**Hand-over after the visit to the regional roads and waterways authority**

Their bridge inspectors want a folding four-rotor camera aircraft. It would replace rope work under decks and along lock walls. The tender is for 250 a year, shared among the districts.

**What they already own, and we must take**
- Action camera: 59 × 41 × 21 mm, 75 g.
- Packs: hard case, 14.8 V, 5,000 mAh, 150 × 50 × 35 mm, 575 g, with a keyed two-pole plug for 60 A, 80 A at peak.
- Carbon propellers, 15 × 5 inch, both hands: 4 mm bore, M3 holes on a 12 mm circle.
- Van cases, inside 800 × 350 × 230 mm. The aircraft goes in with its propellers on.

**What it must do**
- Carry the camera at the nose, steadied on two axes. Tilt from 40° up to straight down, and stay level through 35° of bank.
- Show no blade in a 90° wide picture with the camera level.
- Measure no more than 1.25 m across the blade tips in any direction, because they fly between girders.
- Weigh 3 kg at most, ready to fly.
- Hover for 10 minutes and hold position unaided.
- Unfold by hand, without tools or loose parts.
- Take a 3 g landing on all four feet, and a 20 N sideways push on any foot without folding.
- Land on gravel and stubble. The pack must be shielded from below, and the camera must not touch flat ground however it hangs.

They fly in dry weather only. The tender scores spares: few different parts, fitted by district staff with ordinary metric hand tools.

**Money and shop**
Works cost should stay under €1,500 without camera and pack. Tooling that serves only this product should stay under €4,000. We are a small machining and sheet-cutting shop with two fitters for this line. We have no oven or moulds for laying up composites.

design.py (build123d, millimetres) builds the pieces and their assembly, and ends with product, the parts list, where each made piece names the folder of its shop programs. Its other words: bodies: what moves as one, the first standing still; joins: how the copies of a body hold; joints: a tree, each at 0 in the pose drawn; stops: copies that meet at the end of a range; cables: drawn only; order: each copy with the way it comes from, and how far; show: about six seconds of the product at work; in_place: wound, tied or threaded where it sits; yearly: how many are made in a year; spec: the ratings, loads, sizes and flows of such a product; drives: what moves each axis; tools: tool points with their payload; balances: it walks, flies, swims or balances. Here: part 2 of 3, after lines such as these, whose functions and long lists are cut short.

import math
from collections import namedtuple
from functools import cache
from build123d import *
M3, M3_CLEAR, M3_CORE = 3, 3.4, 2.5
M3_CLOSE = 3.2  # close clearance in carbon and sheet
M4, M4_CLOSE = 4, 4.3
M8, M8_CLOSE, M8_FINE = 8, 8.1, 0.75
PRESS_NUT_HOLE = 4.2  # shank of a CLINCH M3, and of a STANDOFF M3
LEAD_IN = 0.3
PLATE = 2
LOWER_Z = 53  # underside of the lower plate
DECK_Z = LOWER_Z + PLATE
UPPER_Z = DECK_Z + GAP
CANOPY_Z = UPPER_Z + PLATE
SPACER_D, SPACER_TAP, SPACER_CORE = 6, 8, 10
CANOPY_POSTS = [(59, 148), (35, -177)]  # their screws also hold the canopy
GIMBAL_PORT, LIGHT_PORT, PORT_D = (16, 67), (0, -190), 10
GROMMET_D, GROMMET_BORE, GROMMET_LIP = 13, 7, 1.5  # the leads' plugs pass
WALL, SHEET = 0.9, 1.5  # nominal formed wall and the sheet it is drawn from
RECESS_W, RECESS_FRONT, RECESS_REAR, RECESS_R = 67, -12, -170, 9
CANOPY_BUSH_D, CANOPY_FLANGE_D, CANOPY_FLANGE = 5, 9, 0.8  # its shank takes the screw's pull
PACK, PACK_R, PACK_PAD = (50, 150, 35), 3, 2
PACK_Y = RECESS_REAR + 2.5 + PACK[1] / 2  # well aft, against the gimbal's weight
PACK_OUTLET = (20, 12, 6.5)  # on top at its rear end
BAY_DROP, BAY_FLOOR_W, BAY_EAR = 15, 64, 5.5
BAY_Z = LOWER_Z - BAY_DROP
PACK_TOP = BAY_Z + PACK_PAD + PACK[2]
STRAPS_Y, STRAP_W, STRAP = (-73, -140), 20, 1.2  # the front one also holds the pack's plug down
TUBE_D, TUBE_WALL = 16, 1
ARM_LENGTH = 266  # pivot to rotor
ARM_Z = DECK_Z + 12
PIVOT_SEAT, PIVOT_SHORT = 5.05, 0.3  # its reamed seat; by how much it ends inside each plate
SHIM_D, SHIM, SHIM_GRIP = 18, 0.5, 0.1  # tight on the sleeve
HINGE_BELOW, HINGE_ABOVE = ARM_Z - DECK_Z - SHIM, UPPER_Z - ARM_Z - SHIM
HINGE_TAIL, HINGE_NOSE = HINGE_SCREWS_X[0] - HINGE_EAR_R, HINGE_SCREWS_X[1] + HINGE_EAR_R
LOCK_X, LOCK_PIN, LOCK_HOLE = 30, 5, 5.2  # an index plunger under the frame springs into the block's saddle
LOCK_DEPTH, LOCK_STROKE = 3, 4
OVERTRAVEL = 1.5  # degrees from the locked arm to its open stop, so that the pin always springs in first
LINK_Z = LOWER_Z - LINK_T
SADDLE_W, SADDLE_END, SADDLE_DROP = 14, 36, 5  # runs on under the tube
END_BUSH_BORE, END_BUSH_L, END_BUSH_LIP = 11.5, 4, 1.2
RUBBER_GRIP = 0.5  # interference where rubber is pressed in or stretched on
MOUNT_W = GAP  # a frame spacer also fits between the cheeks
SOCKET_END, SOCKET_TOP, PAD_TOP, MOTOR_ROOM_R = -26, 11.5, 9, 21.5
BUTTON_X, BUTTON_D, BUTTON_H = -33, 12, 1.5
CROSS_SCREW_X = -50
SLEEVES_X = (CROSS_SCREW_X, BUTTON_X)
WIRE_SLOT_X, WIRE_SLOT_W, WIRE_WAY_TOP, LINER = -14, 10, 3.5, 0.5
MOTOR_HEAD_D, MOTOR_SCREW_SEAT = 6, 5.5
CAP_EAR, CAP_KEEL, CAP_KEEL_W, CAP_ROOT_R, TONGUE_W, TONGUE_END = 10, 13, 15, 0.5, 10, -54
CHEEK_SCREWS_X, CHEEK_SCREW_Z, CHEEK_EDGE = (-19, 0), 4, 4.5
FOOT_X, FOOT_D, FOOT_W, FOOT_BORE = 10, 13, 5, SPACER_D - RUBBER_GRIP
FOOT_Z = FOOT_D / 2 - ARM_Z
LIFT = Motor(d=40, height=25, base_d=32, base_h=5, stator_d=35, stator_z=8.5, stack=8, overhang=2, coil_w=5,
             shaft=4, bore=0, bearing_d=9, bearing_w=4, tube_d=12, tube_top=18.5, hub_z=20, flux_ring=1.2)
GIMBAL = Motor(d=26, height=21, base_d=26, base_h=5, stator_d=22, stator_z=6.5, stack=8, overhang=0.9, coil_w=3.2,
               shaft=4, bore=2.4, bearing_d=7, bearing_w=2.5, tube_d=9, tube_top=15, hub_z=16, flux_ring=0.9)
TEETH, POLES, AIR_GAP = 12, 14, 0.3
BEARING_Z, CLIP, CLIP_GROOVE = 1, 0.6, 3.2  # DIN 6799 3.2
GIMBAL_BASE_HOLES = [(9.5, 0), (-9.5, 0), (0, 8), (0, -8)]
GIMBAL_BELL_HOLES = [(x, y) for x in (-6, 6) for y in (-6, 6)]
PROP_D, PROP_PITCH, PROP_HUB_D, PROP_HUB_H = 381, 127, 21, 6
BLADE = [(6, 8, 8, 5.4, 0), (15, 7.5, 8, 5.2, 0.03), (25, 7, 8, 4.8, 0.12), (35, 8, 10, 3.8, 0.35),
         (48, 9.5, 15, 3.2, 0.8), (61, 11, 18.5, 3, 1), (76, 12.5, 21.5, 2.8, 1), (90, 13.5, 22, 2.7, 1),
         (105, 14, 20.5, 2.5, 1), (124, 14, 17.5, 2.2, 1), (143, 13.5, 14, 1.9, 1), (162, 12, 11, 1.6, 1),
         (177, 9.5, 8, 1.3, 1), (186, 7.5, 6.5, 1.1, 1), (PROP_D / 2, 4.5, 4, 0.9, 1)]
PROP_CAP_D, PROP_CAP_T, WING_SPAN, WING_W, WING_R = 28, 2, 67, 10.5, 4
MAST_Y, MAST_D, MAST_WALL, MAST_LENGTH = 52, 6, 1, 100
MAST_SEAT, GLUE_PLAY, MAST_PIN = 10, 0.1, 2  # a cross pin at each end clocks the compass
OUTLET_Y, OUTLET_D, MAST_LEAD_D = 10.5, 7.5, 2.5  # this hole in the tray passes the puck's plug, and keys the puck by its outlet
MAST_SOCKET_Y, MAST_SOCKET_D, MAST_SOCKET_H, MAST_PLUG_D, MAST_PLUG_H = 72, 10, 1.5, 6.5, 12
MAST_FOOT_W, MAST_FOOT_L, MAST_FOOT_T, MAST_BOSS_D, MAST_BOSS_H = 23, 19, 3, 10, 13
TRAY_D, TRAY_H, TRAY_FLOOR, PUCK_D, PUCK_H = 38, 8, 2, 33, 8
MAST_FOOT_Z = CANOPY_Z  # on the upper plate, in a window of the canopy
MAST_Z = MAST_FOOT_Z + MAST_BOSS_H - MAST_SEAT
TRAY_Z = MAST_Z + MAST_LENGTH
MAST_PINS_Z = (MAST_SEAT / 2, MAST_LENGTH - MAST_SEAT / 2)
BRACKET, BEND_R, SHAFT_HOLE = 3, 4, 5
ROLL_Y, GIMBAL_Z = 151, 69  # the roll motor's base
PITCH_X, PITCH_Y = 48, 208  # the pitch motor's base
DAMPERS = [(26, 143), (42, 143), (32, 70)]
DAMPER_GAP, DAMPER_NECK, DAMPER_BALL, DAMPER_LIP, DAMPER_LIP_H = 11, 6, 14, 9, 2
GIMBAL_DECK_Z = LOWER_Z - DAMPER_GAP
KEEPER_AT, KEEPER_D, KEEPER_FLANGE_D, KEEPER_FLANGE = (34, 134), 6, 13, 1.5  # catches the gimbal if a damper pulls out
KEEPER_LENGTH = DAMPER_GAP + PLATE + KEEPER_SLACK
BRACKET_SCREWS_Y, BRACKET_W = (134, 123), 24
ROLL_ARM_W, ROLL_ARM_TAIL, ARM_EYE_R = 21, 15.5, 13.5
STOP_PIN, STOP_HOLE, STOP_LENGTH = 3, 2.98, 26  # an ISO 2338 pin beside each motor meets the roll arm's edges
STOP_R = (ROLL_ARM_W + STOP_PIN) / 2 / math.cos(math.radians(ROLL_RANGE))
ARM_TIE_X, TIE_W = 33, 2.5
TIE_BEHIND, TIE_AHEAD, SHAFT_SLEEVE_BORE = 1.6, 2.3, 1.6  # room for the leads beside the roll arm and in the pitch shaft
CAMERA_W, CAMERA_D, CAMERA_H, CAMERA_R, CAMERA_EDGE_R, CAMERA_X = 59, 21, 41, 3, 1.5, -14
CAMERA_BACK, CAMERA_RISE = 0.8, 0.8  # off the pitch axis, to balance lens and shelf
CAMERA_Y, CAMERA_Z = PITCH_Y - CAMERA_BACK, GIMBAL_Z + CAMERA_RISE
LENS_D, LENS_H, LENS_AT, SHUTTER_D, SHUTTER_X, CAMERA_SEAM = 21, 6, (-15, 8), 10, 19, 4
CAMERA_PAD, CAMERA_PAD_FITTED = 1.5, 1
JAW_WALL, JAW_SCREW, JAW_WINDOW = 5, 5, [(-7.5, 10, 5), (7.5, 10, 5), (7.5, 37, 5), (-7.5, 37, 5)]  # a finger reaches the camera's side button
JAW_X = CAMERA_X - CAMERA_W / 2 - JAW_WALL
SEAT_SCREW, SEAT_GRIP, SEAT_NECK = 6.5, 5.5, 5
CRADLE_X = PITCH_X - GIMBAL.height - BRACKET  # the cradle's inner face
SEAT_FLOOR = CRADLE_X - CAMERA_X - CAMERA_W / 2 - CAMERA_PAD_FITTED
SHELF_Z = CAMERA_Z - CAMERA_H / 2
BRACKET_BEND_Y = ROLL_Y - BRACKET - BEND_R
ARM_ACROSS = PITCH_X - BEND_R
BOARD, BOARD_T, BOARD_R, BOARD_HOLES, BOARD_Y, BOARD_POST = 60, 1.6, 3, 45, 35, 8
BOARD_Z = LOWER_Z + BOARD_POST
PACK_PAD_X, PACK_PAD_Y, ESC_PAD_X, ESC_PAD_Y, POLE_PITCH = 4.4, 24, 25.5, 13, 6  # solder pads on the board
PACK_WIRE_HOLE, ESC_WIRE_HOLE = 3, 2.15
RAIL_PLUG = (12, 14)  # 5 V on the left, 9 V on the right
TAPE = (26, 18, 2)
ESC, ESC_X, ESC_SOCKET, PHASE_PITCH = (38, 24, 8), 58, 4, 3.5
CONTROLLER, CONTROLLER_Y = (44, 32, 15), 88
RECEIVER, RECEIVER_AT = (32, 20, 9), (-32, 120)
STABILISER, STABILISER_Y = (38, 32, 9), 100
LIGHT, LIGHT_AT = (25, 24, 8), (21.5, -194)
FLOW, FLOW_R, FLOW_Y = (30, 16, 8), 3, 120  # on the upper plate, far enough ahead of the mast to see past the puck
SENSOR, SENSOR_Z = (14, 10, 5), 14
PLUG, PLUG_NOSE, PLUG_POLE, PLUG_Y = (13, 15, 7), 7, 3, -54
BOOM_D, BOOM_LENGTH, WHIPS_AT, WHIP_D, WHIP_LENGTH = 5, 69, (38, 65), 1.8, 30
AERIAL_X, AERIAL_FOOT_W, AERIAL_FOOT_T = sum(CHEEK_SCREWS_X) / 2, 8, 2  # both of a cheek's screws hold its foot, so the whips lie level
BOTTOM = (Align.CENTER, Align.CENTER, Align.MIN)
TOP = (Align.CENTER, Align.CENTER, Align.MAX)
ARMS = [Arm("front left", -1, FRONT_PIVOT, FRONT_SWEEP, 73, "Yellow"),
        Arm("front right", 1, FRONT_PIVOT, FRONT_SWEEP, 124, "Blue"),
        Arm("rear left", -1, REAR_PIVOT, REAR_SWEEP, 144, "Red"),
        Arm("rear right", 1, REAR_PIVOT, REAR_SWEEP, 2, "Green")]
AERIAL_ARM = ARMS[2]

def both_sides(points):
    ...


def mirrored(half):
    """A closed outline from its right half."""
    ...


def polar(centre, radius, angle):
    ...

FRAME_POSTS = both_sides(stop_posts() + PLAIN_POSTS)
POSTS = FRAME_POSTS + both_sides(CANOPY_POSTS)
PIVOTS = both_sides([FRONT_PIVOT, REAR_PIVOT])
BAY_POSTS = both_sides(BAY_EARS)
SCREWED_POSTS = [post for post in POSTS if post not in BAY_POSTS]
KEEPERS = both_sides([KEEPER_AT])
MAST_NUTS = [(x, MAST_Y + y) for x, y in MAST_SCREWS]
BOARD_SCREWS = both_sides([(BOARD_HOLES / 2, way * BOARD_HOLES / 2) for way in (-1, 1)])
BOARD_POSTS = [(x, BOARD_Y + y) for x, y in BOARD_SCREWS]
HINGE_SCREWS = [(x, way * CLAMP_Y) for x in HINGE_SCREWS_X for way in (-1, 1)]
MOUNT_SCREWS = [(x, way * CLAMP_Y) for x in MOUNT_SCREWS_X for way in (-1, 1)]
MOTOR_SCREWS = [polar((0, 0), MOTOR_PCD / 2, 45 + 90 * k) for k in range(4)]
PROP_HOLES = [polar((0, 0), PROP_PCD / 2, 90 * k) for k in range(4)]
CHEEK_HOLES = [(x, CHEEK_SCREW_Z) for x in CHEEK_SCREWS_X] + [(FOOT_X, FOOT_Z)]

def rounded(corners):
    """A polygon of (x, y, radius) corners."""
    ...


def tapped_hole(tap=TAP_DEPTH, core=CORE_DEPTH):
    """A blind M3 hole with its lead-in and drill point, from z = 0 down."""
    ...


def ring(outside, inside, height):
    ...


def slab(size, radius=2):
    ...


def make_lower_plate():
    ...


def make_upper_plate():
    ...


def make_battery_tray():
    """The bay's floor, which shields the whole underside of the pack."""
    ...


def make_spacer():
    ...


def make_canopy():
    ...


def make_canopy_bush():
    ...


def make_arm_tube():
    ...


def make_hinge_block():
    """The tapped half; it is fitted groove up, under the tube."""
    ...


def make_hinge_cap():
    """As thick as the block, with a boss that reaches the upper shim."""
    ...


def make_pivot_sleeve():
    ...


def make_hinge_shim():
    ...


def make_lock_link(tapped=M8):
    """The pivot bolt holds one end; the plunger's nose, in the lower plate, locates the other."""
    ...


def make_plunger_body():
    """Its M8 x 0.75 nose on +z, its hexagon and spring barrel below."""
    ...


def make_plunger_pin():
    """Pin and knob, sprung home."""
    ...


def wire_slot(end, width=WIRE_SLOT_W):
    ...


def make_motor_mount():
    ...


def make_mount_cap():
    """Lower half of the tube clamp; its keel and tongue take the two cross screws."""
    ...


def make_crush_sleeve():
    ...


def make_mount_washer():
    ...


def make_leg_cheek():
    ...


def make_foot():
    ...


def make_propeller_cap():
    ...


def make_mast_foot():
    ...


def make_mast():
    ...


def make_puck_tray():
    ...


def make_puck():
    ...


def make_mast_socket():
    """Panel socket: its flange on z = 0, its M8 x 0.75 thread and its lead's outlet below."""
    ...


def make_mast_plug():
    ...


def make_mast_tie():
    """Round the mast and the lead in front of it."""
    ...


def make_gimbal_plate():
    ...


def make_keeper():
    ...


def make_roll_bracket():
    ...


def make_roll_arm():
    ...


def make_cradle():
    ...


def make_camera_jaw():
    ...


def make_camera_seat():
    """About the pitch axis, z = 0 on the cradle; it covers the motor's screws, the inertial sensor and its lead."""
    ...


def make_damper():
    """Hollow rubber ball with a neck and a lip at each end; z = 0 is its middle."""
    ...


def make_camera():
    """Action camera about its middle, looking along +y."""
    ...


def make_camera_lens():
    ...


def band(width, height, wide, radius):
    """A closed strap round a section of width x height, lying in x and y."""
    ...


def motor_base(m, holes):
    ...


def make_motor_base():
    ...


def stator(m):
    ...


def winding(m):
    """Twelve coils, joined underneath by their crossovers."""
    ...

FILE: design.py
def magnet_ring(m):
    """The steel flux ring with its N42SH magnets."""
    face, back = m.stator_d / 2 + AIR_GAP, m.d / 2 - m.flux_ring
    with BuildPart() as magnets:
        with BuildSketch(Plane.XY.offset(m.stator_z)):
            Circle(back)
            Circle(face, mode=Mode.SUBTRACT)
            with PolarLocations(face, POLES):
                Rectangle(4, face / 10, mode=Mode.SUBTRACT)
        extrude(amount=m.stack)
        with Locations((0, 0, m.base_h + 0.5)):
            add(ring(m.d, 2 * back, m.stator_z + m.stack - m.base_h))
    return magnets.part


def bell(m, holes, crown):
    """The bell's top, from the flux ring up; its rim slopes by crown."""
    r, z = m.d / 2, m.stator_z + m.stack + 0.5
    with BuildPart() as top:
        with BuildSketch(Plane.XZ):
            Polygon((m.shaft / 2, m.tube_top), (m.shaft / 2 + 0.5, m.tube_top), (m.shaft / 2 + 0.5, m.hub_z), (r - 2.2, m.hub_z), (r - 1.5, z),
                    (r, z), (r, m.height - crown), (r - 2.5 * crown, m.height), (m.shaft / 2, m.height), align=None)
        revolve(axis=Axis.Z)
        with Locations(*holes):
            Hole(M3 / 2)
    return top.part


def make_motor_bell():
    with BuildPart() as top:
        add(bell(LIFT, PROP_HOLES, 3.5))
        with BuildSketch() as windows:
            Circle(LIFT.d / 2 - 2.3)
            Circle(PROP_HUB_D / 2, mode=Mode.SUBTRACT)
            with PolarLocations(LIFT.d / 3, 6):
                Rectangle(LIFT.d / 2, 3, mode=Mode.SUBTRACT)
            fillet(windows.vertices(), 1.5)
        extrude(amount=LIFT.height, mode=Mode.SUBTRACT)
    return top.part


def motor_shaft(m, below, above):
    with BuildPart() as shaft:
        with Locations((0, 0, -below)):
            Cylinder(m.shaft / 2, below + m.height + above, align=BOTTOM)
        chamfer(shaft.edges().filter_by(GeomType.CIRCLE), LEAD_IN)
        with Locations((0, 0, BEARING_Z - CLIP)):
            add(ring(2 * m.shaft, CLIP_GROOVE, CLIP), mode=Mode.SUBTRACT)
        if m.bore:
            Hole(m.bore / 2)
    return shaft.part


def inner_ring(m):
    return ring(m.shaft + 0.32 * (m.bearing_d - m.shaft), m.shaft, m.bearing_w)


def outer_ring(m):
    """With its balls and shields."""
    return ring(m.bearing_d, m.shaft + 0.32 * (m.bearing_d - m.shaft) + 0.1, m.bearing_w)


def circlip(m):
    with BuildPart() as clip:
        add(ring(m.bearing_d - 2, CLIP_GROOVE, CLIP))
        Box(m.bearing_d, 0.8 * CLIP_GROOVE, 2 * CLIP, align=(Align.MIN, Align.CENTER, Align.CENTER), mode=Mode.SUBTRACT)
    return clip.part


# ---- Propeller (bought) ----

def blade_section(radius, ahead, behind, thick, twist, hand):
    """A cambered aerofoil; hand 1 leads with +y and turns anticlockwise."""
    slope, chord = twist * PROP_PITCH / (2 * math.pi * radius), ahead + behind
    faces = []
    for way in (1, -1):
        points = []
        for k in range(8):
            t = (1 - math.cos(math.pi * k / 7)) / 2
            y = ahead - t * chord
            middle = PROP_HUB_H / 2 + y * slope + 0.14 * twist * chord * t * (1 - t)
            points.append((radius, hand * y, middle + way * (0.2 + 1.3 * (thick - 0.4) * math.sqrt(t) * (1 - t))))
        faces.append(points)
    top, under = faces
    return Face(Wire([Edge.make_spline(top), Edge.make_line(top[-1], under[-1]), Edge.make_spline(under[::-1]), Edge.make_line(under[0], top[0])]))


def propeller(hand):
    with BuildPart() as blade:
        loft([blade_section(*station, hand) for station in BLADE])
    with BuildPart() as prop:
        Cylinder(PROP_HUB_D / 2, PROP_HUB_H, align=BOTTOM)
        with PolarLocations(0, 2):
            add(blade.part)
        Hole(LIFT.shaft / 2 + 0.02)
        with Locations(*PROP_HOLES):
            Hole(M3_CLOSE / 2)
    return prop.part


# ---- Electrics ----

def make_distribution_board():
    with BuildPart() as board:
        add(slab((BOARD, BOARD, BOARD_T), BOARD_R))
        with Locations(*BOARD_SCREWS):
            Hole(M3_CLOSE / 2)
        with Locations(*both_sides([(PACK_PAD_X, -PACK_PAD_Y)])):
            Hole(PACK_WIRE_HOLE / 2)
        with GridLocations(2 * ESC_PAD_X, 2 * ESC_PAD_Y, 2, 2), GridLocations(0, POLE_PITCH, 1, 2):
            Hole(ESC_WIRE_HOLE / 2)
    return board.part


def make_speed_controller():
    """Supply at -x with its plus toward -y, three bullet sockets at +x, heat sink on top."""
    length, width, height = ESC
    with BuildPart() as esc:
        add(slab(ESC))
        with Locations((0, 0, height)), GridLocations(0, 3, 1, 7):
            Box(length - 10, 1.2, 2, align=BOTTOM)
        with BuildSketch(Plane.YZ.offset(length / 2)):
            with Locations((0, height / 2)):
                SlotCenterToCenter(2 * PHASE_PITCH, 5)
        extrude(amount=ESC_SOCKET)
    return esc.part


def cased_board(size, sockets):
    """A board in its case; sockets: x, y and turn of each keyed socket in the walls."""
    with BuildPart() as case:
        add(slab(size))
        chamfer(case.faces().sort_by(Axis.Z)[-1].edges(), 0.8)
        with Locations(*[Location((x, y, size[2] / 2), (0, 0, turn)) for x, y, turn in sockets]):
            Box(5.5, 3, 3.5, mode=Mode.SUBTRACT)
    return case.part


def make_flight_controller():
    x, y = CONTROLLER[0] / 2, CONTROLLER[1] / 2
    return cased_board(CONTROLLER, [(side * x, at, 90) for side in (-1, 1) for at in (-8, 0, 8)] + [(at, way * y, 0) for way in (-1, 1) for at in (-12, 0, 12)])


def make_receiver():
    return cased_board(RECEIVER, [(RECEIVER[0] / 2, 0, 90)])


def make_gimbal_controller():
    return cased_board(STABILISER, [(x, way * STABILISER[1] / 2, 0) for way in (-1, 1) for x in (-8, 0, 8, 15)])


def make_status_light():
    with BuildPart() as light:
        add(slab(LIGHT))
        with Locations((0, 0, LIGHT[2])):
            Cylinder(7, 2, align=BOTTOM)
        fillet(light.edges().sort_by(Axis.Z)[-1], 1.5)
    return light.part


def make_flow_sensor():
    """Looks up, with its lens beside the range finder's window; its lead leaves from below."""
    with BuildPart() as sensor:
        add(slab(FLOW, FLOW_R))
        with Locations((-6, 0, FLOW[2])):
            Cylinder(3.5, 2, align=BOTTOM)
        with Locations((6, 0, FLOW[2])):
            Box(9, 5, 1, mode=Mode.SUBTRACT)
    return sensor.part


def make_socket():
    """The aircraft's half of a battery connector: leads at +y, two keyed wells at -y."""
    with BuildPart() as socket:
        Box(*PLUG, align=BOTTOM)
        chamfer(socket.edges().filter_by(Axis.Y), 1.2)
        with BuildSketch(Plane.XZ.offset(PLUG[1] / 2)):
            add(plug_poles())
        extrude(amount=-PLUG_NOSE, mode=Mode.SUBTRACT)
        with Locations((0, -PLUG[1] / 2, PLUG[2])):
            Box(1.5, PLUG[1], 2, mode=Mode.SUBTRACT)
    return socket.part


def plug_poles():
    with BuildSketch() as poles:
        with Locations((-PLUG_POLE, PLUG[2] / 2)):
            Circle(2.4)
        with Locations((PLUG_POLE, PLUG[2] / 2)):
            RectangleRounded(4.8, 4.8, 1.5)
    return poles.sketch


def make_pack_plug():
    """Mated with the socket, about the socket's origin."""
    with BuildPart() as plug:
        with Locations((0, -PLUG[1] / 2 - PLUG_NOSE / 2)):
            Box(PLUG[0], PLUG_NOSE, PLUG[2], align=BOTTOM)
        chamfer(plug.edges().filter_by(Axis.Y), 1.2)
        with BuildSketch(Plane.XZ.offset(PLUG[1] / 2)):
            add(plug_poles())
        extrude(amount=0.5 - PLUG_NOSE)
    return plug.part


def make_pack():
    """In its hard case, top at z = 0."""
    with BuildPart() as pack:
        Box(*PACK, align=TOP)
        fillet(pack.edges(), PACK_R)
        with Locations((0, PACK_R + (PACK_OUTLET[1] - PACK[1]) / 2)):
            add(slab(PACK_OUTLET))
    return pack.part


def make_plug_strap():
    """Round tray and pack, and over the plug on the pack's top, which is at y = 0."""
    under = BAY_Z - PLATE - PACK_TOP
    with BuildSketch() as inside:
        add(rounded(mirrored([(PACK[0] / 2, under, 0), (PACK[0] / 2, 0, 0), (PLUG[0] / 2 - 1.2, PLUG[2], 0)])))
    with BuildPart() as strap:
        with BuildSketch():
            add(inside.sketch)
            offset(amount=STRAP)
            add(inside.sketch, mode=Mode.SUBTRACT)
        extrude(amount=STRAP_W / 2, both=True)
    return strap.part


def make_tray_standoff():
    """Hexagon on -z, with an M3 stud on +z."""
    with BuildPart() as standoff:
        with BuildSketch():
            RegularPolygon(2.75, 6, major_radius=False)
        extrude(amount=-BAY_DROP)
        Cylinder(M3 / 2, 8, align=BOTTOM)
        with Locations(Location((0, 0, -BAY_DROP), (180, 0, 0))):
            add(tapped_hole(SPACER_TAP, SPACER_CORE), mode=Mode.SUBTRACT)
    return standoff.part


def make_aerial():
    """Boom along +z on a foot with two holes, with two whips along -x."""
    holes = [(x - AERIAL_X, 0) for x in CHEEK_SCREWS_X]
    with BuildPart() as aerial:
        with BuildSketch():
            SlotCenterPoint((0, 0), holes[1], AERIAL_FOOT_W)
        extrude(amount=AERIAL_FOOT_T)
        with Locations(*holes):
            Hole(M3_CLOSE / 2)
        Cylinder(BOOM_D / 2, BOOM_LENGTH, align=BOTTOM)
        for z in WHIPS_AT:
            with BuildSketch(Plane.YZ):
                with Locations((0, z)):
                    Circle(WHIP_D / 2)
            extrude(amount=-WHIP_LENGTH)
    return aerial.part


# ---- Guards for the leads (bought) ----

def bush(d, bore, length, lip_d, lip):
    """A rubber bush for a hole of diameter d: its shank on +z, its lip below."""
    with BuildPart() as part:
        Cylinder((d + RUBBER_GRIP) / 2, length, align=BOTTOM)
        chamfer(part.edges().sort_by(Axis.Z)[-1], RUBBER_GRIP)
        Cylinder(lip_d / 2, lip, align=TOP)
        Hole(bore / 2)
    return part.part


def make_grommet():
    """For a plate that lies on z = 0."""
    with BuildPart() as grommet:
        with Locations((0, 0, -GROMMET_LIP)):
            Cylinder(GROMMET_D / 2, PLATE + 2 * GROMMET_LIP, align=BOTTOM)
        fillet(grommet.edges().filter_by(GeomType.CIRCLE), 1)
        add(ring(2 * GROMMET_D, PORT_D, PLATE), mode=Mode.SUBTRACT)
        Hole(GROMMET_BORE / 2)
    return grommet.part


def make_slot_liner():
    with BuildPart() as liner:
        with BuildSketch():
            add(wire_slot(WIRE_SLOT_X))
            add(wire_slot(WIRE_SLOT_X, WIRE_SLOT_W - 2 * LINER), mode=Mode.SUBTRACT)
        extrude(amount=PAD_TOP - WIRE_WAY_TOP)
    return liner.part


# ---- Standard parts ----

def socket_screw(head, d, length, key, top):
    with BuildPart() as screw:
        revolve(head, axis=Axis.Z)
        Cylinder(d / 2, length, align=TOP)
        chamfer(screw.edges().sort_by(Axis.Z)[0], 0.12 * d)
        with BuildSketch(Plane.XY.offset(top)):
            RegularPolygon(key / 2, 6, major_radius=False)
        extrude(amount=-0.6 * top, mode=Mode.SUBTRACT)
    return screw.part


@cache
def button_screw(d, length):
    """ISO 7380."""
    r, top = 0.95 * d, 0.55 * d
    with BuildSketch(Plane.XZ) as head:
        with BuildLine():
            Polyline((0.42 * d, top), (0, top), (0, 0), (r, 0), (r, 0.15 * top))
            RadiusArc((r, 0.15 * top), (0.42 * d, top), -d)
        make_face()
    return socket_screw(head.sketch, d, length, d / 2 + 0.5, top)


@cache
def cap_screw(length):
    """ISO 4762 M3."""
    with BuildSketch(Plane.XZ) as head:
        Polygon((0, 0), (2.75, 0), (2.75, 2.7), (2.5, 3), (0, 3), align=None)
    return socket_screw(head.sketch, M3, length, 2.5, 3)


def lock_nut(d, flats, body, height):
    """ISO 10511."""
    with BuildPart() as nut:
        with BuildSketch():
            RegularPolygon(flats / 2, 6, major_radius=False)
        extrude(amount=body)
        Cylinder(0.46 * flats, height, align=BOTTOM)
        Hole(d / 2)
    return nut.part


def make_panel_nut():
    """ISO 4035 M8 x 0.75."""
    with BuildPart() as nut:
        with BuildSketch():
            RegularPolygon(6.5, 6, major_radius=False)
        extrude(amount=4)
        Hole(M8 / 2)
    return nut.part


def make_stop_pin():
    """ISO 2338."""
    with BuildPart() as pin:
        Cylinder(STOP_PIN / 2, STOP_LENGTH, align=BOTTOM)
        chamfer(pin.edges().filter_by(GeomType.CIRCLE), LEAD_IN)
    return pin.part


def make_press_nut():
    """CLINCH M3."""
    with BuildPart() as nut:
        Cylinder(3.15, 1.5, align=BOTTOM)
        Cylinder(PRESS_NUT_HOLE / 2, 0.9, align=TOP)
        Hole(M3 / 2)
    return nut.part


# ---- Places ----

def down(x, y, z):
    """A place whose z points down."""
    return Location((x, y, z), (180, 0, 0))


def on_cheek(arm, way, x, z):
    """On the outer face of one of an arm's cheeks, z pointing out."""
    return arm.mount * Location((x, way * (MOUNT_W / 2 + PLATE), z), (-90 * way, 0, 0))


def bearing_places(base, m):
    return [base * Pos(0, 0, z) for z in (BEARING_Z, m.tube_top - m.bearing_w)]


def takes_aerial(arm, way, x):
    return arm is AERIAL_ARM and way == -arm.side and x in CHEEK_SCREWS_X


ROLL_MOTOR = Location(Plane((0, ROLL_Y, GIMBAL_Z), x_dir=(1, 0, 0), z_dir=(0, 1, 0)))
PITCH_MOTOR = Location(Plane((PITCH_X, PITCH_Y, GIMBAL_Z), x_dir=(0, 1, 0), z_dir=(-1, 0, 0)))
GIMBAL_MOTORS = [ROLL_MOTOR, PITCH_MOTOR]
ESC_PLACES = [(arm.side * ESC_X, BOARD_Y + math.copysign(ESC_PAD_Y, arm.sweep)) for arm in ARMS]
TAPE_TOP = DECK_Z + TAPE[2]
STABILISER_TOP = GIMBAL_DECK_Z - PLATE - TAPE[2]
SHELF_UNDER = SHELF_Z - BRACKET
SEAT_PLACE = Location(Plane((CRADLE_X, PITCH_Y, GIMBAL_Z), x_dir=(0, -1, 0), z_dir=(-1, 0, 0)))
JAW_PLACE = Location(Plane((JAW_X, CAMERA_Y, SHELF_Z), x_dir=(0, 1, 0), z_dir=(1, 0, 0)))
KEEPER_Z = LOWER_Z - KEEPER_LENGTH
MAST_PLUG_Z = CANOPY_Z + MAST_SOCKET_H
MAST_TIE_Z = MAST_Z + MAST_LENGTH / 2

if __name__ == "__main__":
    spacer, tube, shim, foot = make_spacer(), make_arm_tube(), make_hinge_shim(), make_foot()
    hinge_block, hinge_cap = make_hinge_block(), make_hinge_cap()
    mount, mount_cap, mount_washer, cheek = make_motor_mount(), make_mount_cap(), make_mount_washer(), make_leg_cheek()
    lift_base, lift_stator, lift_winding = make_motor_base(), stator(LIFT), winding(LIFT)
    lift_bell, lift_magnets = make_motor_bell(), magnet_ring(LIFT)
    lift_shaft = motor_shaft(LIFT, 1, PROP_HUB_H + 1)
    lift_inner, lift_outer, lift_clip = inner_ring(LIFT), outer_ring(LIFT), circlip(LIFT)
    gimbal_base, gimbal_stator, gimbal_winding = motor_base(GIMBAL, GIMBAL_BASE_HOLES), stator(GIMBAL), winding(GIMBAL)
    gimbal_bell, gimbal_magnets = bell(GIMBAL, GIMBAL_BELL_HOLES, 0.3), magnet_ring(GIMBAL)
    gimbal_shaft, gimbal_clip = motor_shaft(GIMBAL, BRACKET, BRACKET), circlip(GIMBAL)
    gimbal_inner, gimbal_outer = inner_ring(GIMBAL), outer_ring(GIMBAL)
    clockwise, anticlockwise, prop_cap = propeller(-1), propeller(1), make_propeller_cap()
    damper, esc, tape = make_damper(), make_speed_controller(), slab(TAPE)
    pivot_sleeve, lock_link, plunger_body, plunger_pin = make_pivot_sleeve(), make_lock_link(), make_plunger_body(), make_plunger_pin()
    canopy_bush, keeper, standoff, stop_pin = make_canopy_bush(), make_keeper(), make_tray_standoff(), make_stop_pin()
    m3x8, press_nut = button_screw(M3, 8), make_press_nut()
    m3_nut, m4_nut = lock_nut(M3, 5.5, 2.4, 4), lock_nut(M4, 7, 3.2, 5)
    board_post, mast_pin = ring(PRESS_NUT_HOLE, M3, BOARD_POST), ring(MAST_PIN, MAST_PIN - 0.8, MAST_BOSS_D)
    washer_place, tie_span = Pos(BUTTON_X, 0, SOCKET_TOP), TIE_BEHIND + BRACKET + TIE_AHEAD
    sleeve, liner, grommet = make_crush_sleeve(), make_slot_liner(), make_grommet()
    end_bush = bush(TUBE_D - 2 * TUBE_WALL, END_BUSH_BORE, END_BUSH_L, TUBE_D, END_BUSH_LIP)
    strapped = PACK_TOP - BAY_Z + PLATE

    assembly = Compound(children=[
        Pos(0, 0, LOWER_Z) * make_lower_plate(),  # Lower plate-1
        Pos(0, 0, UPPER_Z) * make_upper_plate(),  # Upper plate-1
        Pos(0, 0, CANOPY_Z) * make_canopy(),  # Canopy-1
        *[Pos(x, y, DECK_Z) * spacer for x, y in POSTS],  # Spacer
        *[down(x, y, LOWER_Z) * m3x8 for x, y in SCREWED_POSTS],  # Lower screw
        *[Pos(x, y, CANOPY_Z) * m3x8 for x, y in FRAME_POSTS],  # Upper screw
        *[down(x, y, CANOPY_Z + WALL) * canopy_bush for x, y in both_sides(CANOPY_POSTS)],  # Canopy bush
        *[Pos(x, y, CANOPY_Z + WALL + CANOPY_FLANGE) * button_screw(M3, 10) for x, y in both_sides(CANOPY_POSTS)],  # Canopy screw
        *[Pos(x, y, CANOPY_Z) * button_screw(M4, 45) for x, y in PIVOTS],  # Pivot bolt
        *[down(x, y, LINK_Z) * m4_nut for x, y in PIVOTS],  # Pivot nut
        *[a.lock * Pos(-LOCK_X, 0, 0) * lock_link for a in ARMS],  # Lock link
        *[a.lock * plunger_body for a in ARMS],  # Lock body
        *[a.lock * plunger_pin for a in ARMS],  # Lock pin

        *[a.hinge * tube for a in ARMS],  # Arm tube
        *[a.hinge * Rot(180, 0, 0) * hinge_block for a in ARMS],  # Hinge block
        *[a.hinge * hinge_cap for a in ARMS],  # Hinge cap
        *[Pos(x, y, LOWER_Z + PIVOT_SHORT) * pivot_sleeve for x, y in PIVOTS],  # Pivot sleeve
        *[Pos(x, y, z) * shim for x, y in PIVOTS for z in (DECK_Z, UPPER_Z - SHIM)],  # Hinge shim
        *[a.hinge * Pos(*at, HINGE_BELOW) * cap_screw(20) for a in ARMS for at in HINGE_SCREWS],  # Hinge screw
        *[a.hinge * Location((HINGE_TAIL, 0, 0), (0, 90, 0)) * end_bush for a in ARMS],  # Tube bush
        *[a.mount * mount for a in ARMS],  # Motor mount
        *[a.mount * mount_cap for a in ARMS],  # Mount cap
        *[a.mount * down(x, y, -CAP_EAR) * button_screw(M3, 16) for a in ARMS for x, y in MOUNT_SCREWS],  # Clamp screw
        ARMS[0].mount * washer_place * mount_washer,  # Yellow washer-1
        ARMS[1].mount * washer_place * mount_washer,  # Blue washer-1
        ARMS[2].mount * washer_place * mount_washer,  # Red washer-1
        ARMS[3].mount * washer_place * mount_washer,  # Green washer-1
        *[a.mount * washer_place * Pos(0, 0, BUTTON_H) * button_screw(M3, 25) for a in ARMS],  # Mount bolt
        *[a.mount * Pos(CROSS_SCREW_X, 0, TUBE_D / 2) * button_screw(M3, 20) for a in ARMS],  # Cross screw
        *[a.mount * down(x, 0, TUBE_D / 2) * sleeve for a in ARMS for x in SLEEVES_X],  # Crush sleeve
        *[a.mount * Pos(0, 0, WIRE_WAY_TOP) * liner for a in ARMS],  # Slot liner
        *[a.mount * Location((0, y, 0), (90, 0, 0)) * cheek for a in ARMS for y in (-MOUNT_W / 2, MOUNT_W / 2 + PLATE)],  # Leg cheek
        *[on_cheek(a, way, x, z) * cap_screw(8) for a in ARMS for way in (-1, 1) for x, z in CHEEK_HOLES if not takes_aerial(a, way, x)],  # Cheek screw
        *[a.mount * Location((FOOT_X, MOUNT_W / 2, FOOT_Z), (90, 0, 0)) * spacer for a in ARMS],  # Spacer
        *[on_cheek(a, way, FOOT_X, FOOT_Z) * Pos(0, 0, -PLATE - FOOT_W) * foot for a in ARMS for way in (-1, 1)],  # Foot
        on_cheek(AERIAL_ARM, -AERIAL_ARM.side, AERIAL_X, CHEEK_SCREW_Z) * make_aerial(),  # Aerial-1
        *[on_cheek(AERIAL_ARM, -AERIAL_ARM.side, x, CHEEK_SCREW_Z) * Pos(0, 0, AERIAL_FOOT_T) * cap_screw(10) for x in CHEEK_SCREWS_X],  # Aerial screw

        *[a.stator * lift_base for a in ARMS],  # Motor base
        *[a.stator * lift_stator for a in ARMS],  # Motor stator
        *[a.stator * lift_winding for a in ARMS],  # Motor winding
        *[at * lift_outer for a in ARMS for at in bearing_places(a.stator, LIFT)],  # Motor bearing outer ring
        *[at * lift_inner for a in ARMS for at in bearing_places(a.rotor, LIFT)],  # Motor bearing inner ring
        *[a.rotor * lift_shaft for a in ARMS],  # Motor shaft
        *[a.rotor * Pos(0, 0, BEARING_Z - CLIP) * lift_clip for a in ARMS],  # Motor circlip
        *[a.rotor * lift_magnets for a in ARMS],  # Motor magnet ring
        *[a.rotor * lift_bell for a in ARMS],  # Motor bell
        *[a.mount * down(x, y, MOTOR_SCREW_SEAT) * m3x8 for a in ARMS for x, y in MOTOR_SCREWS],  # Motor screw
        *[a.rotor * Pos(0, 0, LIFT.height) * clockwise for a in ARMS if a.clockwise],  # Clockwise propeller
        *[a.rotor * Pos(0, 0, LIFT.height) * anticlockwise for a in ARMS if not a.clockwise],  # Anticlockwise propeller
        *[a.rotor * Pos(0, 0, LIFT.height + PROP_HUB_H) * prop_cap for a in ARMS],  # Propeller cap
        *[a.rotor * Pos(x, y, LIFT.height + PROP_HUB_H + PROP_CAP_T) * button_screw(M3, 12) for a in ARMS for x, y in PROP_HOLES[::2]],  # Propeller screw

        Pos(0, MAST_Y, MAST_FOOT_Z) * make_mast_foot(),  # Mast foot-1
        Pos(0, MAST_Y, MAST_Z) * make_mast(),  # Mast-1
        Pos(0, MAST_Y, TRAY_Z) * make_puck_tray(),  # Puck tray-1
        Pos(0, MAST_Y, TRAY_Z + TRAY_FLOOR) * make_puck(),  # Satellite puck-1
        *[Pos(x, y, MAST_FOOT_Z + MAST_FOOT_T) * m3x8 for x, y in MAST_NUTS],  # Mast screw
        *[down(x, y, UPPER_Z) * press_nut for x, y in MAST_NUTS],  # Mast nut
        *[Location((-MAST_BOSS_D / 2, MAST_Y, MAST_Z + z), (0, 90, 0)) * mast_pin for z in MAST_PINS_Z],  # Mast pin
        Pos(0, MAST_Y, MAST_TIE_Z) * make_mast_tie(),  # Mast tie-1
        Pos(0, MAST_SOCKET_Y, CANOPY_Z) * make_mast_socket(),  # Mast socket-1
        down(0, MAST_SOCKET_Y, UPPER_Z) * make_panel_nut(),  # Socket nut-1
        Pos(0, MAST_SOCKET_Y, MAST_PLUG_Z) * make_mast_plug(),  # Mast plug-1

        *[Pos(x, y, LOWER_Z - DAMPER_GAP / 2) * damper for x, y in both_sides(DAMPERS)],  # Damper
        *[Pos(x, y, KEEPER_Z) * keeper for x, y in KEEPERS],  # Keeper
        *[down(x, y, KEEPER_Z - KEEPER_FLANGE) * button_screw(M3, 25) for x, y in KEEPERS],  # Keeper screw
        *[Pos(x, y, DECK_Z) * press_nut for x, y in KEEPERS],  # Keeper nut
        Pos(0, 0, GIMBAL_DECK_Z - PLATE) * make_gimbal_plate(),  # Gimbal plate-1
        Location((0, BRACKET_BEND_Y, GIMBAL_DECK_Z), (0, 0, 90)) * make_roll_bracket(),  # Roll bracket-1
        *[Pos(0, y, GIMBAL_DECK_Z + BRACKET) * button_screw(M3, 10) for y in BRACKET_SCREWS_Y],  # Bracket screw
        *[down(0, y, GIMBAL_DECK_Z - PLATE) * m3_nut for y in BRACKET_SCREWS_Y],  # Bracket nut
        *[at * gimbal_base for at in GIMBAL_MOTORS],  # Gimbal motor base
        *[at * gimbal_stator for at in GIMBAL_MOTORS],  # Gimbal motor stator
        *[at * gimbal_winding for at in GIMBAL_MOTORS],  # Gimbal motor winding
        *[at * gimbal_outer for base in GIMBAL_MOTORS for at in bearing_places(base, GIMBAL)],  # Gimbal bearing outer ring
        *[at * gimbal_inner for base in GIMBAL_MOTORS for at in bearing_places(base, GIMBAL)],  # Gimbal bearing inner ring
        *[at * gimbal_shaft for at in GIMBAL_MOTORS],  # Gimbal motor shaft
        *[at * Pos(0, 0, BEARING_Z - CLIP) * gimbal_clip for at in GIMBAL_MOTORS],  # Gimbal motor circlip
        *[at * gimbal_magnets for at in GIMBAL_MOTORS],  # Gimbal motor magnet ring
        *[at * gimbal_bell for at in GIMBAL_MOTORS],  # Gimbal motor bell
        *[at * down(x, y, -BRACKET) * button_screw(M3, 6) for at in GIMBAL_MOTORS for x, y in GIMBAL_BASE_HOLES],  # Gimbal base screw
        *[at * Pos(x, y, GIMBAL.height + BRACKET) * button_screw(M3, 6) for at in GIMBAL_MOTORS for x, y in GIMBAL_BELL_HOLES],  # Gimbal bell screw
        ROLL_MOTOR * Pos(ARM_ACROSS, 0, GIMBAL.height) * make_roll_arm(),  # Roll arm-1
        ROLL_MOTOR * Location((ARM_TIE_X, 0, GIMBAL.height + tie_span / 2 - TIE_BEHIND), (0, 90, 0)) * band(tie_span, ROLL_ARM_W, TIE_W, STRAP),  # Arm tie-1
        PITCH_MOTOR * Pos(0, 0, -BRACKET) * ring(GIMBAL.bore, SHAFT_SLEEVE_BORE, GIMBAL.height + 2 * BRACKET),  # Shaft sleeve-1
        Pos(CRADLE_X - BEND_R, PITCH_Y, SHELF_UNDER) * make_cradle(),  # Cradle-1
        ROLL_MOTOR * Pos(0, STOP_R, -BRACKET) * stop_pin,  # Stop pin-1
        Location((CRADLE_X, PITCH_Y, GIMBAL_Z + STOP_R), (0, 90, 0)) * stop_pin,  # Stop pin-2
        SEAT_PLACE * make_camera_seat(),  # Camera seat-1
        *[SEAT_PLACE * Pos(way * SEAT_SCREW, 0, SEAT_GRIP) * m3x8 for way in (-1, 1)],  # Seat screw
        SEAT_PLACE * Pos(CAMERA_BACK, CAMERA_RISE, SEAT_FLOOR) * slab((CAMERA_D - 4, CAMERA_H - 8, CAMERA_PAD)),  # Camera pad-1
        JAW_PLACE * make_camera_jaw(),  # Camera jaw-1
        *[down(JAW_X + JAW_WALL / 2, CAMERA_Y + way * JAW_SCREW, SHELF_UNDER) * m3x8 for way in (-1, 1)],  # Jaw screw
        Pos(CAMERA_X, CAMERA_Y, CAMERA_Z) * make_camera(),  # Camera-1
        Location((CAMERA_X + LENS_AT[0], CAMERA_Y + CAMERA_D / 2, CAMERA_Z + LENS_AT[1]), (-90, 0, 0)) * make_camera_lens(),  # Camera lens-1
        Location((CRADLE_X, PITCH_Y, GIMBAL_Z + SENSOR_Z), (0, -90, 90)) * slab(SENSOR, 1),  # Inertial sensor-1

        Pos(0, BOARD_Y, BOARD_Z) * make_distribution_board(),  # Distribution board-1
        *[Pos(x, y, LOWER_Z) * board_post for x, y in BOARD_POSTS],  # Board post
        *[Pos(x, y, BOARD_Z + BOARD_T) * m3x8 for x, y in BOARD_POSTS],  # Board screw
        *[Location((x, y, TAPE_TOP), (0, 0, 180 * (x < 0))) * esc for x, y in ESC_PLACES],  # Speed controller
        Pos(0, CONTROLLER_Y, TAPE_TOP) * make_flight_controller(),  # Flight controller-1
        Pos(*RECEIVER_AT, TAPE_TOP) * make_receiver(),  # Receiver-1
        Pos(0, FLOW_Y, CANOPY_Z) * make_flow_sensor(),  # Flow sensor-1
        down(0, STABILISER_Y, STABILISER_TOP) * make_gimbal_controller(),  # Gimbal controller-1
        down(*LIGHT_AT, LOWER_Z - TAPE[2]) * make_status_light(),  # Status light-1
        *[Pos(x, y, DECK_Z) * tape for x, y in [*ESC_PLACES, (0, CONTROLLER_Y), RECEIVER_AT]],  # Foam pad
        Pos(0, STABILISER_Y, STABILISER_TOP) * tape,  # Foam pad-7
        down(LIGHT_AT[0] - 2, LIGHT_AT[1] + 1, LOWER_Z) * tape,  # Foam pad-8
        *[Pos(x, y, LOWER_Z) * grommet for x, y in (GIMBAL_PORT, LIGHT_PORT)],  # Grommet

        *[Pos(x, y, LOWER_Z) * standoff for x, y in BAY_POSTS],  # Tray standoff
        Pos(0, 0, BAY_Z - PLATE) * make_battery_tray(),  # Battery tray-1
        *[down(x, y, BAY_Z - PLATE) * m3x8 for x, y in BAY_POSTS],  # Tray screw
        Pos(0, PACK_Y, BAY_Z) * slab((PACK[0] - 6, PACK[1] - 20, PACK_PAD)),  # Pack pad-1
        Pos(0, PACK_Y, PACK_TOP) * make_pack(),  # Battery pack-1
        Pos(0, PLUG_Y, PACK_TOP) * make_pack_plug(),  # Pack plug-1
        Pos(0, PLUG_Y, PACK_TOP) * make_socket(),  # Battery socket-1
        Location((0, STRAPS_Y[0], PACK_TOP), (90, 0, 0)) * make_plug_strap(),  # Plug strap-1
        Location((0, STRAPS_Y[1], PACK_TOP - strapped / 2), (90, 0, 0)) * band(PACK[0], strapped, STRAP_W, 2 * STRAP),  # Pack strap-1
    ])



SLEEVES = {"black": "#181818", "red": "#b3202c", "blue": "#20208a", "grey": "#8a8d90", "white": "#ececec"}


def lead(d, colour, *way):
    """A cable through (body, point) corners, each bent at a little over three diameters."""
    points = [Vector(p) for _, p in way]
    runs = [(b - a).normalized() for a, b in zip(points, points[1:])]
    through = [(way[0][0], points[0], runs[0])]
    for (body, _), corner, come, go in zip(way[1:], points[1:], runs, runs[1:]):
        back = max(3.3 * d * math.tan(math.radians(come.get_angle(go)) / 2), 1)
        through += [(body, corner - come * back, come), (body, corner + go * back, go)]
    through.append((way[-1][0], points[-1], runs[-1]))
    return {"d": d, "finish": f"{SLEEVES[colour]} rubber", "through": [[body, list(p), list(u)] for body, p, u in through]}


def in_frame(*points):
    return [("frame", p) for p in points]


def on_arm(arm, *points):
    """Points from the arm's pivot."""
    return [(f"{arm.name} arm", (arm.hinge * Pos(*p)).position) for p in points]


ESC_Z = TAPE_TOP + ESC[2] / 2
CONTROLLER_Z = TAPE_TOP + CONTROLLER[2] / 2
RECEIVER_Z = TAPE_TOP + RECEIVER[2] / 2
STABILISER_Z = STABILISER_TOP - STABILISER[2] / 2
BOARD_TOP = BOARD_Z + BOARD_T
LOOM_Z = UPPER_Z - 5  # signal leads run under the upper plate
PHASE_Y, PIVOT_PHASE_Y = 3.25, 4  # beside the crush sleeves and the pivot sleeve, which are smooth and turn with the tube


def phase_leads(arm, esc_at):
    """From the winding, through the tube, and by a loop that lets the arm fold, to the speed controller."""
    for k, (x, y, z) in enumerate([(-11.5, -PHASE_Y, 0), (-10, PHASE_Y, -1.25), (-12.4, PHASE_Y, 1.25)]):
        level, plug_y = ARM_Z + 2 * z, esc_at[1] + (k - 1) * PHASE_PITCH
        tail, loop = (-55, [(54, 68), (91, 68)]) if arm.sweep > 0 else (-22, [(42, 3), (91, 3)])
        wide = math.copysign(PIVOT_PHASE_Y, y)
        mouth = on_arm(arm, (tail, wide, z))[0][1]
        yield lead(2.3, "black",
                   *on_arm(arm, (ARM_LENGTH + x, y, PAD_TOP + LIFT.stator_z - LIFT.overhang - 0.3), (ARM_LENGTH + x, y, z),
                           (SADDLE_END, y, z), (HINGE_NOSE, wide, z), (HINGE_TAIL + 6, wide, z)),
                   *in_frame(mouth, *[(arm.side * u, v, level) for u, v in loop], (arm.side * 91, plug_y, ESC_Z),
                             (arm.side * (ESC_X + ESC[0] / 2 + ESC_SOCKET), plug_y, ESC_Z)))


def esc_leads(arm, esc_at):
    """Supply pair from the board's pads, and the throttle lead from the flight controller. The left controllers lie turned half round, poles and all."""
    inlet, side = ESC_X - ESC[0] / 2, arm.side
    for colour, way in (("red", -1), ("black", 1)):
        y = esc_at[1] + side * way * POLE_PITCH / 2
        yield lead(2.8, colour, *in_frame((side * ESC_PAD_X, y, BOARD_TOP + 1.4), (side * inlet, y, BOARD_TOP + 0.8)))
    lane, socket_y = (34, CONTROLLER_Y - 8) if arm.sweep > 0 else (36, CONTROLLER_Y)
    y = esc_at[1] + side * 9
    yield lead(1.4, "white", *in_frame((side * (inlet + 2), y, TAPE_TOP + ESC[2]), (side * (inlet + 2), y, LOOM_Z - 4), (side * lane, y + 10, LOOM_Z - 4),
                                       (side * lane, socket_y, CONTROLLER_Z), (side * (CONTROLLER[0] / 2 - 1.5), socket_y, CONTROLLER_Z)))


def pack_leads(colour, way):
    """One pole: from the board to the socket in the bay, and from the pack to its plug."""
    pole, pad, z = way * (PLUG_POLE - 0.7), way * PACK_PAD_X, PACK_TOP + PLUG[2] / 2
    yield lead(4, colour, *in_frame((pad, BOARD_Y - PACK_PAD_Y, BOARD_TOP), (pad, BOARD_Y - PACK_PAD_Y, z), (pole, RECESS_FRONT, z), (pole, PLUG_Y + PLUG[1] / 2, z)))
    yield lead(4, "black", *in_frame((pole, PACK_Y - PACK[1] / 2 + PACK_R + PACK_OUTLET[1], z), (pole, PLUG_Y - PLUG[1] / 2 - PLUG_NOSE, z)))


def signal_leads():
    front, rear = CONTROLLER_Y + CONTROLLER[1] / 2 - 1.5, CONTROLLER_Y - CONTROLLER[1] / 2 + 1.5
    inlet, outlet = STABILISER_Y - STABILISER[1] / 2 + 1.5, STABILISER_Y + STABILISER[1] / 2 - 1.5
    rail_x, rail_y = RAIL_PLUG[0], BOARD_Y + RAIL_PLUG[1]
    port_x, port_y = GIMBAL_PORT
    rx, ry = RECEIVER_AT
    arm_y = ROLL_Y + GIMBAL.height
    yield lead(1.6, "red", *in_frame((-rail_x, rail_y, BOARD_TOP), (-rail_x, rail_y, LOOM_Z - 3), (-rail_x, rail_y + 12, LOOM_Z - 3),
                                     (-rail_x, rear - 8, CONTROLLER_Z), (-rail_x, rear, CONTROLLER_Z)))
    yield lead(1.6, "red", *in_frame((rail_x, rail_y, BOARD_TOP), (rail_x, rail_y, LOOM_Z - 3), (port_x + 1.1, port_y, LOOM_Z - 3),
                                     (port_x + 1.1, port_y, STABILISER_Z), (15, inlet, STABILISER_Z)))
    yield lead(1.2, "white", *in_frame((12, rear, CONTROLLER_Z), (port_x - 1.2, port_y, CONTROLLER_Z), (port_x - 1.2, port_y, STABILISER_Z), (8, inlet, STABILISER_Z)))
    outlet_y, beside = MAST_Y + OUTLET_Y, MAST_Y + (MAST_D + MAST_LEAD_D) / 2
    yield lead(MAST_LEAD_D, "black", *in_frame((0, outlet_y, TRAY_Z - TRAY_FLOOR), (0, outlet_y, TRAY_Z - 10), (0, beside, MAST_TIE_Z + 12), (0, beside, MAST_TIE_Z - 6),
                                               (0, MAST_SOCKET_Y, MAST_PLUG_Z + MAST_PLUG_H + 8), (0, MAST_SOCKET_Y, MAST_PLUG_Z + MAST_PLUG_H)))
    yield lead(1.6, "black", *in_frame((0, MAST_SOCKET_Y - 3, CANOPY_Z - 8.5), (0, rear - 15, CANOPY_Z - 8.5), (0, rear - 15, CONTROLLER_Z), (0, rear, CONTROLLER_Z)))
    yield lead(1.4, "grey", *in_frame((12, FLOW_Y, CANOPY_Z), (12, FLOW_Y, CONTROLLER_Z), (12, front, CONTROLLER_Z)))  # from the flow sensor
    for colour, k in (("black", -1.3), ("red", 0), ("white", 1.3)):
        yield lead(1.2, colour, *in_frame((rx + RECEIVER[0] / 2 - 1.5, ry + k, RECEIVER_Z), (k, ry + k, CONTROLLER_Z), (k, front, CONTROLLER_Z)))
    yield lead(1.4, "black", *in_frame((LIGHT_AT[0] - LIGHT[0] / 2, LIGHT_PORT[1], LOWER_Z - 7), (*LIGHT_PORT, LOWER_Z - 7), (*LIGHT_PORT, DECK_Z + 8),
                                       (0, RECESS_REAR - 3, DECK_Z + 8), (28, RECESS_REAR - 3, DECK_Z + 8), (36, RECESS_REAR + 5, DECK_Z + 8),
                                       (36, RECESS_FRONT + 6, DECK_Z + 8),
                                       (32, BOARD_Y - 20, LOOM_Z), (32, CONTROLLER_Y + 8, LOOM_Z), (32, CONTROLLER_Y + 8, CONTROLLER_Z),
                                       (CONTROLLER[0] / 2 - 1.5, CONTROLLER_Y + 8, CONTROLLER_Z)))
    boom_y, past = MOUNT_W / 2 + PLATE + 6, (-3.6, -3)
    yield lead(1.2, "grey", *on_arm(AERIAL_ARM, (ARM_LENGTH + AERIAL_X, boom_y, CHEEK_SCREW_Z - BOOM_D / 2), (ARM_LENGTH - 4, boom_y, -12), (ARM_LENGTH - 5, 0, -12),
                                    (ARM_LENGTH - 17, *past), (HINGE_TAIL + 6, *past)),
               *in_frame(on_arm(AERIAL_ARM, (-20, *past))[0][1], (-46, 6, LOOM_Z), (-54, 60, LOOM_Z), (-56, ry, RECEIVER_Z), (rx - RECEIVER[0] / 2, ry, RECEIVER_Z)))
    base_y = ROLL_Y + GIMBAL.base_h / 2
    yield lead(1.6, "grey", *in_frame((-8, outlet, STABILISER_Z), (-8, base_y, STABILISER_Z), (-4, base_y, GIMBAL_Z - GIMBAL.d / 2 + 0.7)))
    yield lead(1.6, "white", *in_frame((8, outlet, STABILISER_Z), (8, ROLL_Y + 8, STABILISER_Z - 6), (4, arm_y + 6, STABILISER_Z - 6)),
               *[("roll link", p) for p in ((22, arm_y + 4.5, GIMBAL_Z - 20), (22, arm_y + 4.5, GIMBAL_Z), (PITCH_X - 2.5, arm_y + 4.5, GIMBAL_Z),
                                            (PITCH_X - 2.5, PITCH_Y - GIMBAL.d / 2, GIMBAL_Z))])
    outside = PITCH_X + BRACKET + 4.5  # the sensor's lead is threaded through the shaft with bare crimps, which then click into their plug
    yield lead(1.2, "white", *in_frame((15, outlet, STABILISER_Z), (15, ROLL_Y + 6, STABILISER_Z - 6), (10, arm_y - 2, STABILISER_Z - 6)),
               *[("roll link", p) for p in ((24, arm_y - 1, GIMBAL_Z - 20), (24, arm_y - 1, GIMBAL_Z), (outside, arm_y - 1, GIMBAL_Z), (outside, PITCH_Y, GIMBAL_Z))],
               *[("pitch link", p) for p in ((CRADLE_X - 4, PITCH_Y, GIMBAL_Z), (CRADLE_X - 4, PITCH_Y, GIMBAL_Z + SENSOR_Z - SENSOR[1] / 2))])


# ---- The product ----

def copies(name, first, count=1):
    return [f"{name}-{k}" for k in range(first, first + count)]


def of_arm(n, name, each=1):
    """The copies on arm n (1 to 4), or on gimbal motor n."""
    return copies(name, (n - 1) * each + 1, each)


def cheek_screws(n, way):
    listed = [(k, w) for k, a in enumerate(ARMS, 1) for w in (-1, 1) for x, _ in CHEEK_HOLES if not takes_aerial(a, w, x)]
    return [f"Cheek screw-{k}" for k, entry in enumerate(listed, 1) if entry == (n, way)]


def propeller_of(n):
    same = sum(a.clockwise == ARMS[n - 1].clockwise for a in ARMS[:n])
    return f"{'Clockwise' if ARMS[n - 1].clockwise else 'Anticlockwise'} propeller-{same}"


def fixed_parts(n, motor="Motor", bearing="Motor"):
    return [f"{motor} {part}-{n}" for part in ("base", "stator", "winding")] + of_arm(n, f"{bearing} bearing outer ring", 2)


def turning_parts(n, motor="Motor", bearing="Motor"):
    return [f"{motor} {part}-{n}" for part in ("bell", "magnet ring", "shaft", "circlip")] + of_arm(n, f"{bearing} bearing inner ring", 2)


def arm_parts(n):
    arm = ARMS[n - 1]
    single = ("Arm tube", "Hinge block", "Hinge cap", "Pivot sleeve", "Tube bush", "Motor mount", "Slot liner", "Mount cap", "Mount bolt", "Cross screw")
    several = (("Hinge screw", 4), ("Hinge shim", 2), ("Crush sleeve", 2), ("Clamp screw", 4), ("Motor screw", 4), ("Leg cheek", 2), ("Foot", 2))
    return ([f"{name}-{n}" for name in single] + [c for name, each in several for c in of_arm(n, name, each)] + fixed_parts(n)
            + cheek_screws(n, -1) + cheek_screws(n, 1) + [f"{arm.colour} washer-1", f"Spacer-{len(POSTS) + n}"]
            + ["Aerial-1", *copies("Aerial screw", 1, 2)] * (arm is AERIAL_ARM))


UP, DOWN = [0, 0, 1], [0, 0, -1]


def put(names, way=None, travel=20):
    names = [names] if isinstance(names, str) else names
    return {"put": names, "from": list(way), "travel": travel} if way else {"put": names}


def arm_steps(n):
    arm = ARMS[n - 1]
    left = [*polar((0, 0), 1, arm.heading + 90), 0]
    right = [-v for v in left]
    cheeks, feet, shims = of_arm(n, "Leg cheek", 2), of_arm(n, "Foot", 2), of_arm(n, "Hinge shim", 2)
    aerial = [put("Aerial-1", left), put(copies("Aerial screw", 1, 2), left)] * (arm is AERIAL_ARM)
    return [{"group": f"foot {n}", "steps": [put(f"Spacer-{len(POSTS) + n}"), put(feet[0], right), put(feet[1], left)]},
            {"group": f"pivot {n}", "steps": [put(f"Hinge block-{n}"), put(f"Pivot sleeve-{n}", DOWN, 35), put(shims[0], DOWN)]},
            {"group": f"lock {n}", "steps": [put(f"Lock link-{n}"), put([f"Lock body-{n}", f"Lock pin-{n}"], DOWN)]},
            {"group": arm.name, "steps": [
                put(f"Motor mount-{n}"), put(f"Slot liner-{n}", UP), put(fixed_parts(n) + turning_parts(n), UP, 30), put(of_arm(n, "Motor screw", 4), DOWN),
                put(f"Arm tube-{n}", DOWN), put(of_arm(n, "Crush sleeve", 2), DOWN), put(f"Mount cap-{n}", DOWN), put(f"{arm.colour} washer-1", UP),
                put([f"Mount bolt-{n}", f"Cross screw-{n}"], UP, 30), put(of_arm(n, "Clamp screw", 4), DOWN),
                put(f"@pivot {n}", DOWN, 35), put(f"Hinge cap-{n}", UP), put(of_arm(n, "Hinge screw", 4), UP, 40), put(shims[1], UP),
                put(f"Tube bush-{n}", [*polar((0, 0), -1, arm.heading), 0]),  # the leads are drawn through once all three sleeves are in
                put(cheeks[0], right), put(f"@foot {n}", left), put(cheek_screws(n, -1), right),
                put(cheeks[1], left), put(cheek_screws(n, 1), left), *aerial]}]


def gimbal_motor(n):
    return fixed_parts(n, "Gimbal motor", "Gimbal") + turning_parts(n, "Gimbal motor", "Gimbal")


def threads(holes, z0, z1):
    return [{"male": False, "d": M3, "pitch": 0.5, "from": [x, y, z0], "to": [x, y, z1]} for x, y in holes]


def thread(male, d, pitch, z0, z1):
    return {"male": male, "d": d, "pitch": pitch, "from": [0, 0, z0], "to": [0, 0, z1]}


def made(folder, material, finish):
    return {"folder": folder, "material": material, "finish": finish}


def unit(name, finish, material, grams, **more):
    return {"bought": name, "finish": finish, "material": material, "grams": grams, **more}


def screw(size, finish="stainless steel"):
    return {"bought": size, "finish": finish}


CARBON, CARBON_LOOK = "phenolic laminate", "#1c2321 plastic"
ALLOY, SHEET_ALLOY, BRASS, BLACK = "aluminium 6061-T6", "aluminium 5052-H32", "brass C260", "blackened steel"
CUT_BRASS, STAINLESS = "brass C360", "stainless steel 304"
LIFT_MOTOR = "brushless outrunner motor 3508, 500 rpm/V, 14.8 V 270 W"
PLUNGER = "miniature index plunger M8 x 0.75, pin 5, stroke 4, spring-loaded, without rest position"
GIMBAL_MOTOR = "brushless gimbal motor 2208, hollow shaft, 9 V 2 W"
CAMERA = "action camera 59 x 41 x 21 with its own cell"
FULL_THRUST, HARD_LANDING, PACK_LANDING = 13.5, 18, 17  # newtons a rotor; a leg at 3 g; the pack at 3 g
NUMBERS = range(1, len(ARMS) + 1)
REAR_STOPS, FOLDED_STOPS = {-1: "Spacer-3", 1: "Spacer-4"}, {-1: "Spacer-5", 1: "Spacer-6"}
IN_LINE = {f"{a.name} rotor": (a.heading - a.blade + 90) % 180 - 90 for a in ARMS}  # propellers along their arms
# A hand holds each pin down only until its arm has left it, and the ramp presses it down again; here all four stay down meanwhile
UNLOCKED = {f"{a.name} lock": LOCK_STROKE for a in ARMS}
FOLDED = [{f"{a.name} fold": a.fold for a in pair} for pair in (ARMS[2:], ARMS[:2])]


def spun(turns):
    return {f"{a.name} rotor": 360 * turns * (-1 if a.clockwise else 1) for a in ARMS}


def arm_joints(n):
    a = ARMS[n - 1]
    before = {**IN_LINE, **UNLOCKED, **(FOLDED[0] if a.sweep > 0 else {})}
    # The craft is held up to fold it, and lies in its case folded: it stands on its feet only when spread.
    # Open, the plunger's own spring keeps its pin in the hinge block. Folded, the shims' friction holds the arm: the pivot nut sets it to 1.5 N m.
    return [{"name": f"{a.name} fold", "type": "hinge", "on": "frame", "moves": f"{a.name} arm", "at": list(a.hinge.position), "axis": [0, 0, -a.side],
             "range": [-OVERTRAVEL, a.fold], "after": before, "lifted": True, "holds_by": [f"Lock pin-{n}", f"Hinge block-{n}"]},
            {"name": f"{a.name} lock", "type": "slide", "on": "frame", "moves": f"{a.name} lock pin", "at": list(a.lock.position), "axis": DOWN,
             "range": [0, LOCK_STROKE], "holds_by": [f"Lock pin-{n}", f"Lock body-{n}"]},
            {"name": f"{a.name} rotor", "type": "hinge", "on": f"{a.name} arm", "moves": f"{a.name} propeller", "at": list(a.stator.position), "axis": UP}]


product = {
    "name": "Folding camera quadcopter",
    "yearly": 250,
    "pieces": {
        "Canopy": made("canopy", "ABS", "#1c2321 plastic"),
        "Lower plate": made("lower_plate", CARBON, CARBON_LOOK),
        "Upper plate": made("upper_plate", CARBON, CARBON_LOOK),
        "Gimbal plate": made("gimbal_plate", CARBON, CARBON_LOOK),
        "Battery tray": made("battery_tray", CARBON, CARBON_LOOK),
        "Leg cheek": made("leg_cheek", CARBON, CARBON_LOOK),
        "Arm tube": made("arm_tube", CARBON, "#262c2a plastic"),
        "Mast": made("mast", CARBON, CARBON_LOOK),
        "Spacer": made("spacer", ALLOY, "aluminium"),
        "Hinge block": made("hinge_block", ALLOY, "aluminium"),
        "Hinge cap": made("hinge_cap", ALLOY, "aluminium"),
        "Hinge shim": made("hinge_shim", "acetal (POM)", "white plastic"),
        "Pivot sleeve": made("pivot_sleeve", STAINLESS, "stainless steel"),
        "Lock link": made("lock_link", ALLOY, "aluminium"),
        "Canopy bush": made("canopy_bush", ALLOY, "#161616 anodised aluminium"),
        "Keeper": made("keeper", ALLOY, "aluminium"),
        "Motor mount": made("motor_mount", ALLOY, "aluminium"),
        "Mount cap": made("mount_cap", ALLOY, "aluminium"),
        "Crush sleeve": made("crush_sleeve", BRASS, "brass"),
        **{f"{a.colour} washer": made("mount_washer", ALLOY, f"{dye} anodised aluminium") for a, dye in zip(ARMS, ("#a8ad2c", "#1f8f9c", "#a01830", "#3f6b28"))},
        "Foot": made("foot", "rubber EPDM", "black rubber"),
        "Propeller cap": made("propeller_cap", ALLOY, "aluminium"),
        "Mast foot": made("mast_foot", ALLOY, "aluminium"),
        "Puck tray": made("puck_tray", ALLOY, "aluminium"),
        "Roll bracket": made("roll_bracket", SHEET_ALLOY, "aluminium"),
        "Roll arm": made("roll_arm", SHEET_ALLOY, "aluminium"),
        "Cradle": made("cradle", SHEET_ALLOY, "aluminium"),
        "Camera seat": made("camera_seat", "PA12", "black plastic"),
        "Camera jaw": made("camera_jaw", CUT_BRASS, "nickel"),
        "Distribution board": made("distribution_board", "FR4", "green"),
        "Motor base": unit(LIFT_MOTOR, "black paint", "aluminium", 9, threads=threads(MOTOR_SCREWS, 0, LIFT.base_h)),
        "Motor stator": unit(LIFT_MOTOR, "steel", "steel", 27),
        "Motor winding": unit(LIFT_MOTOR, "copper", "copper", 20),
        "Motor magnet ring": unit(LIFT_MOTOR, "black paint", "steel", 17),
        "Motor bell": unit(LIFT_MOTOR, "black paint", "aluminium", 9, threads=threads(PROP_HOLES, LIFT.height, LIFT.hub_z)),
        "Motor shaft": unit(LIFT_MOTOR, "steel", "steel", 3),
        "Motor circlip": unit(LIFT_MOTOR, BLACK, "steel", 0.1),
        "Motor bearing outer ring": unit(LIFT_MOTOR, "steel", "steel", 0.7),  # 684ZZ, 4 x 9 x 4
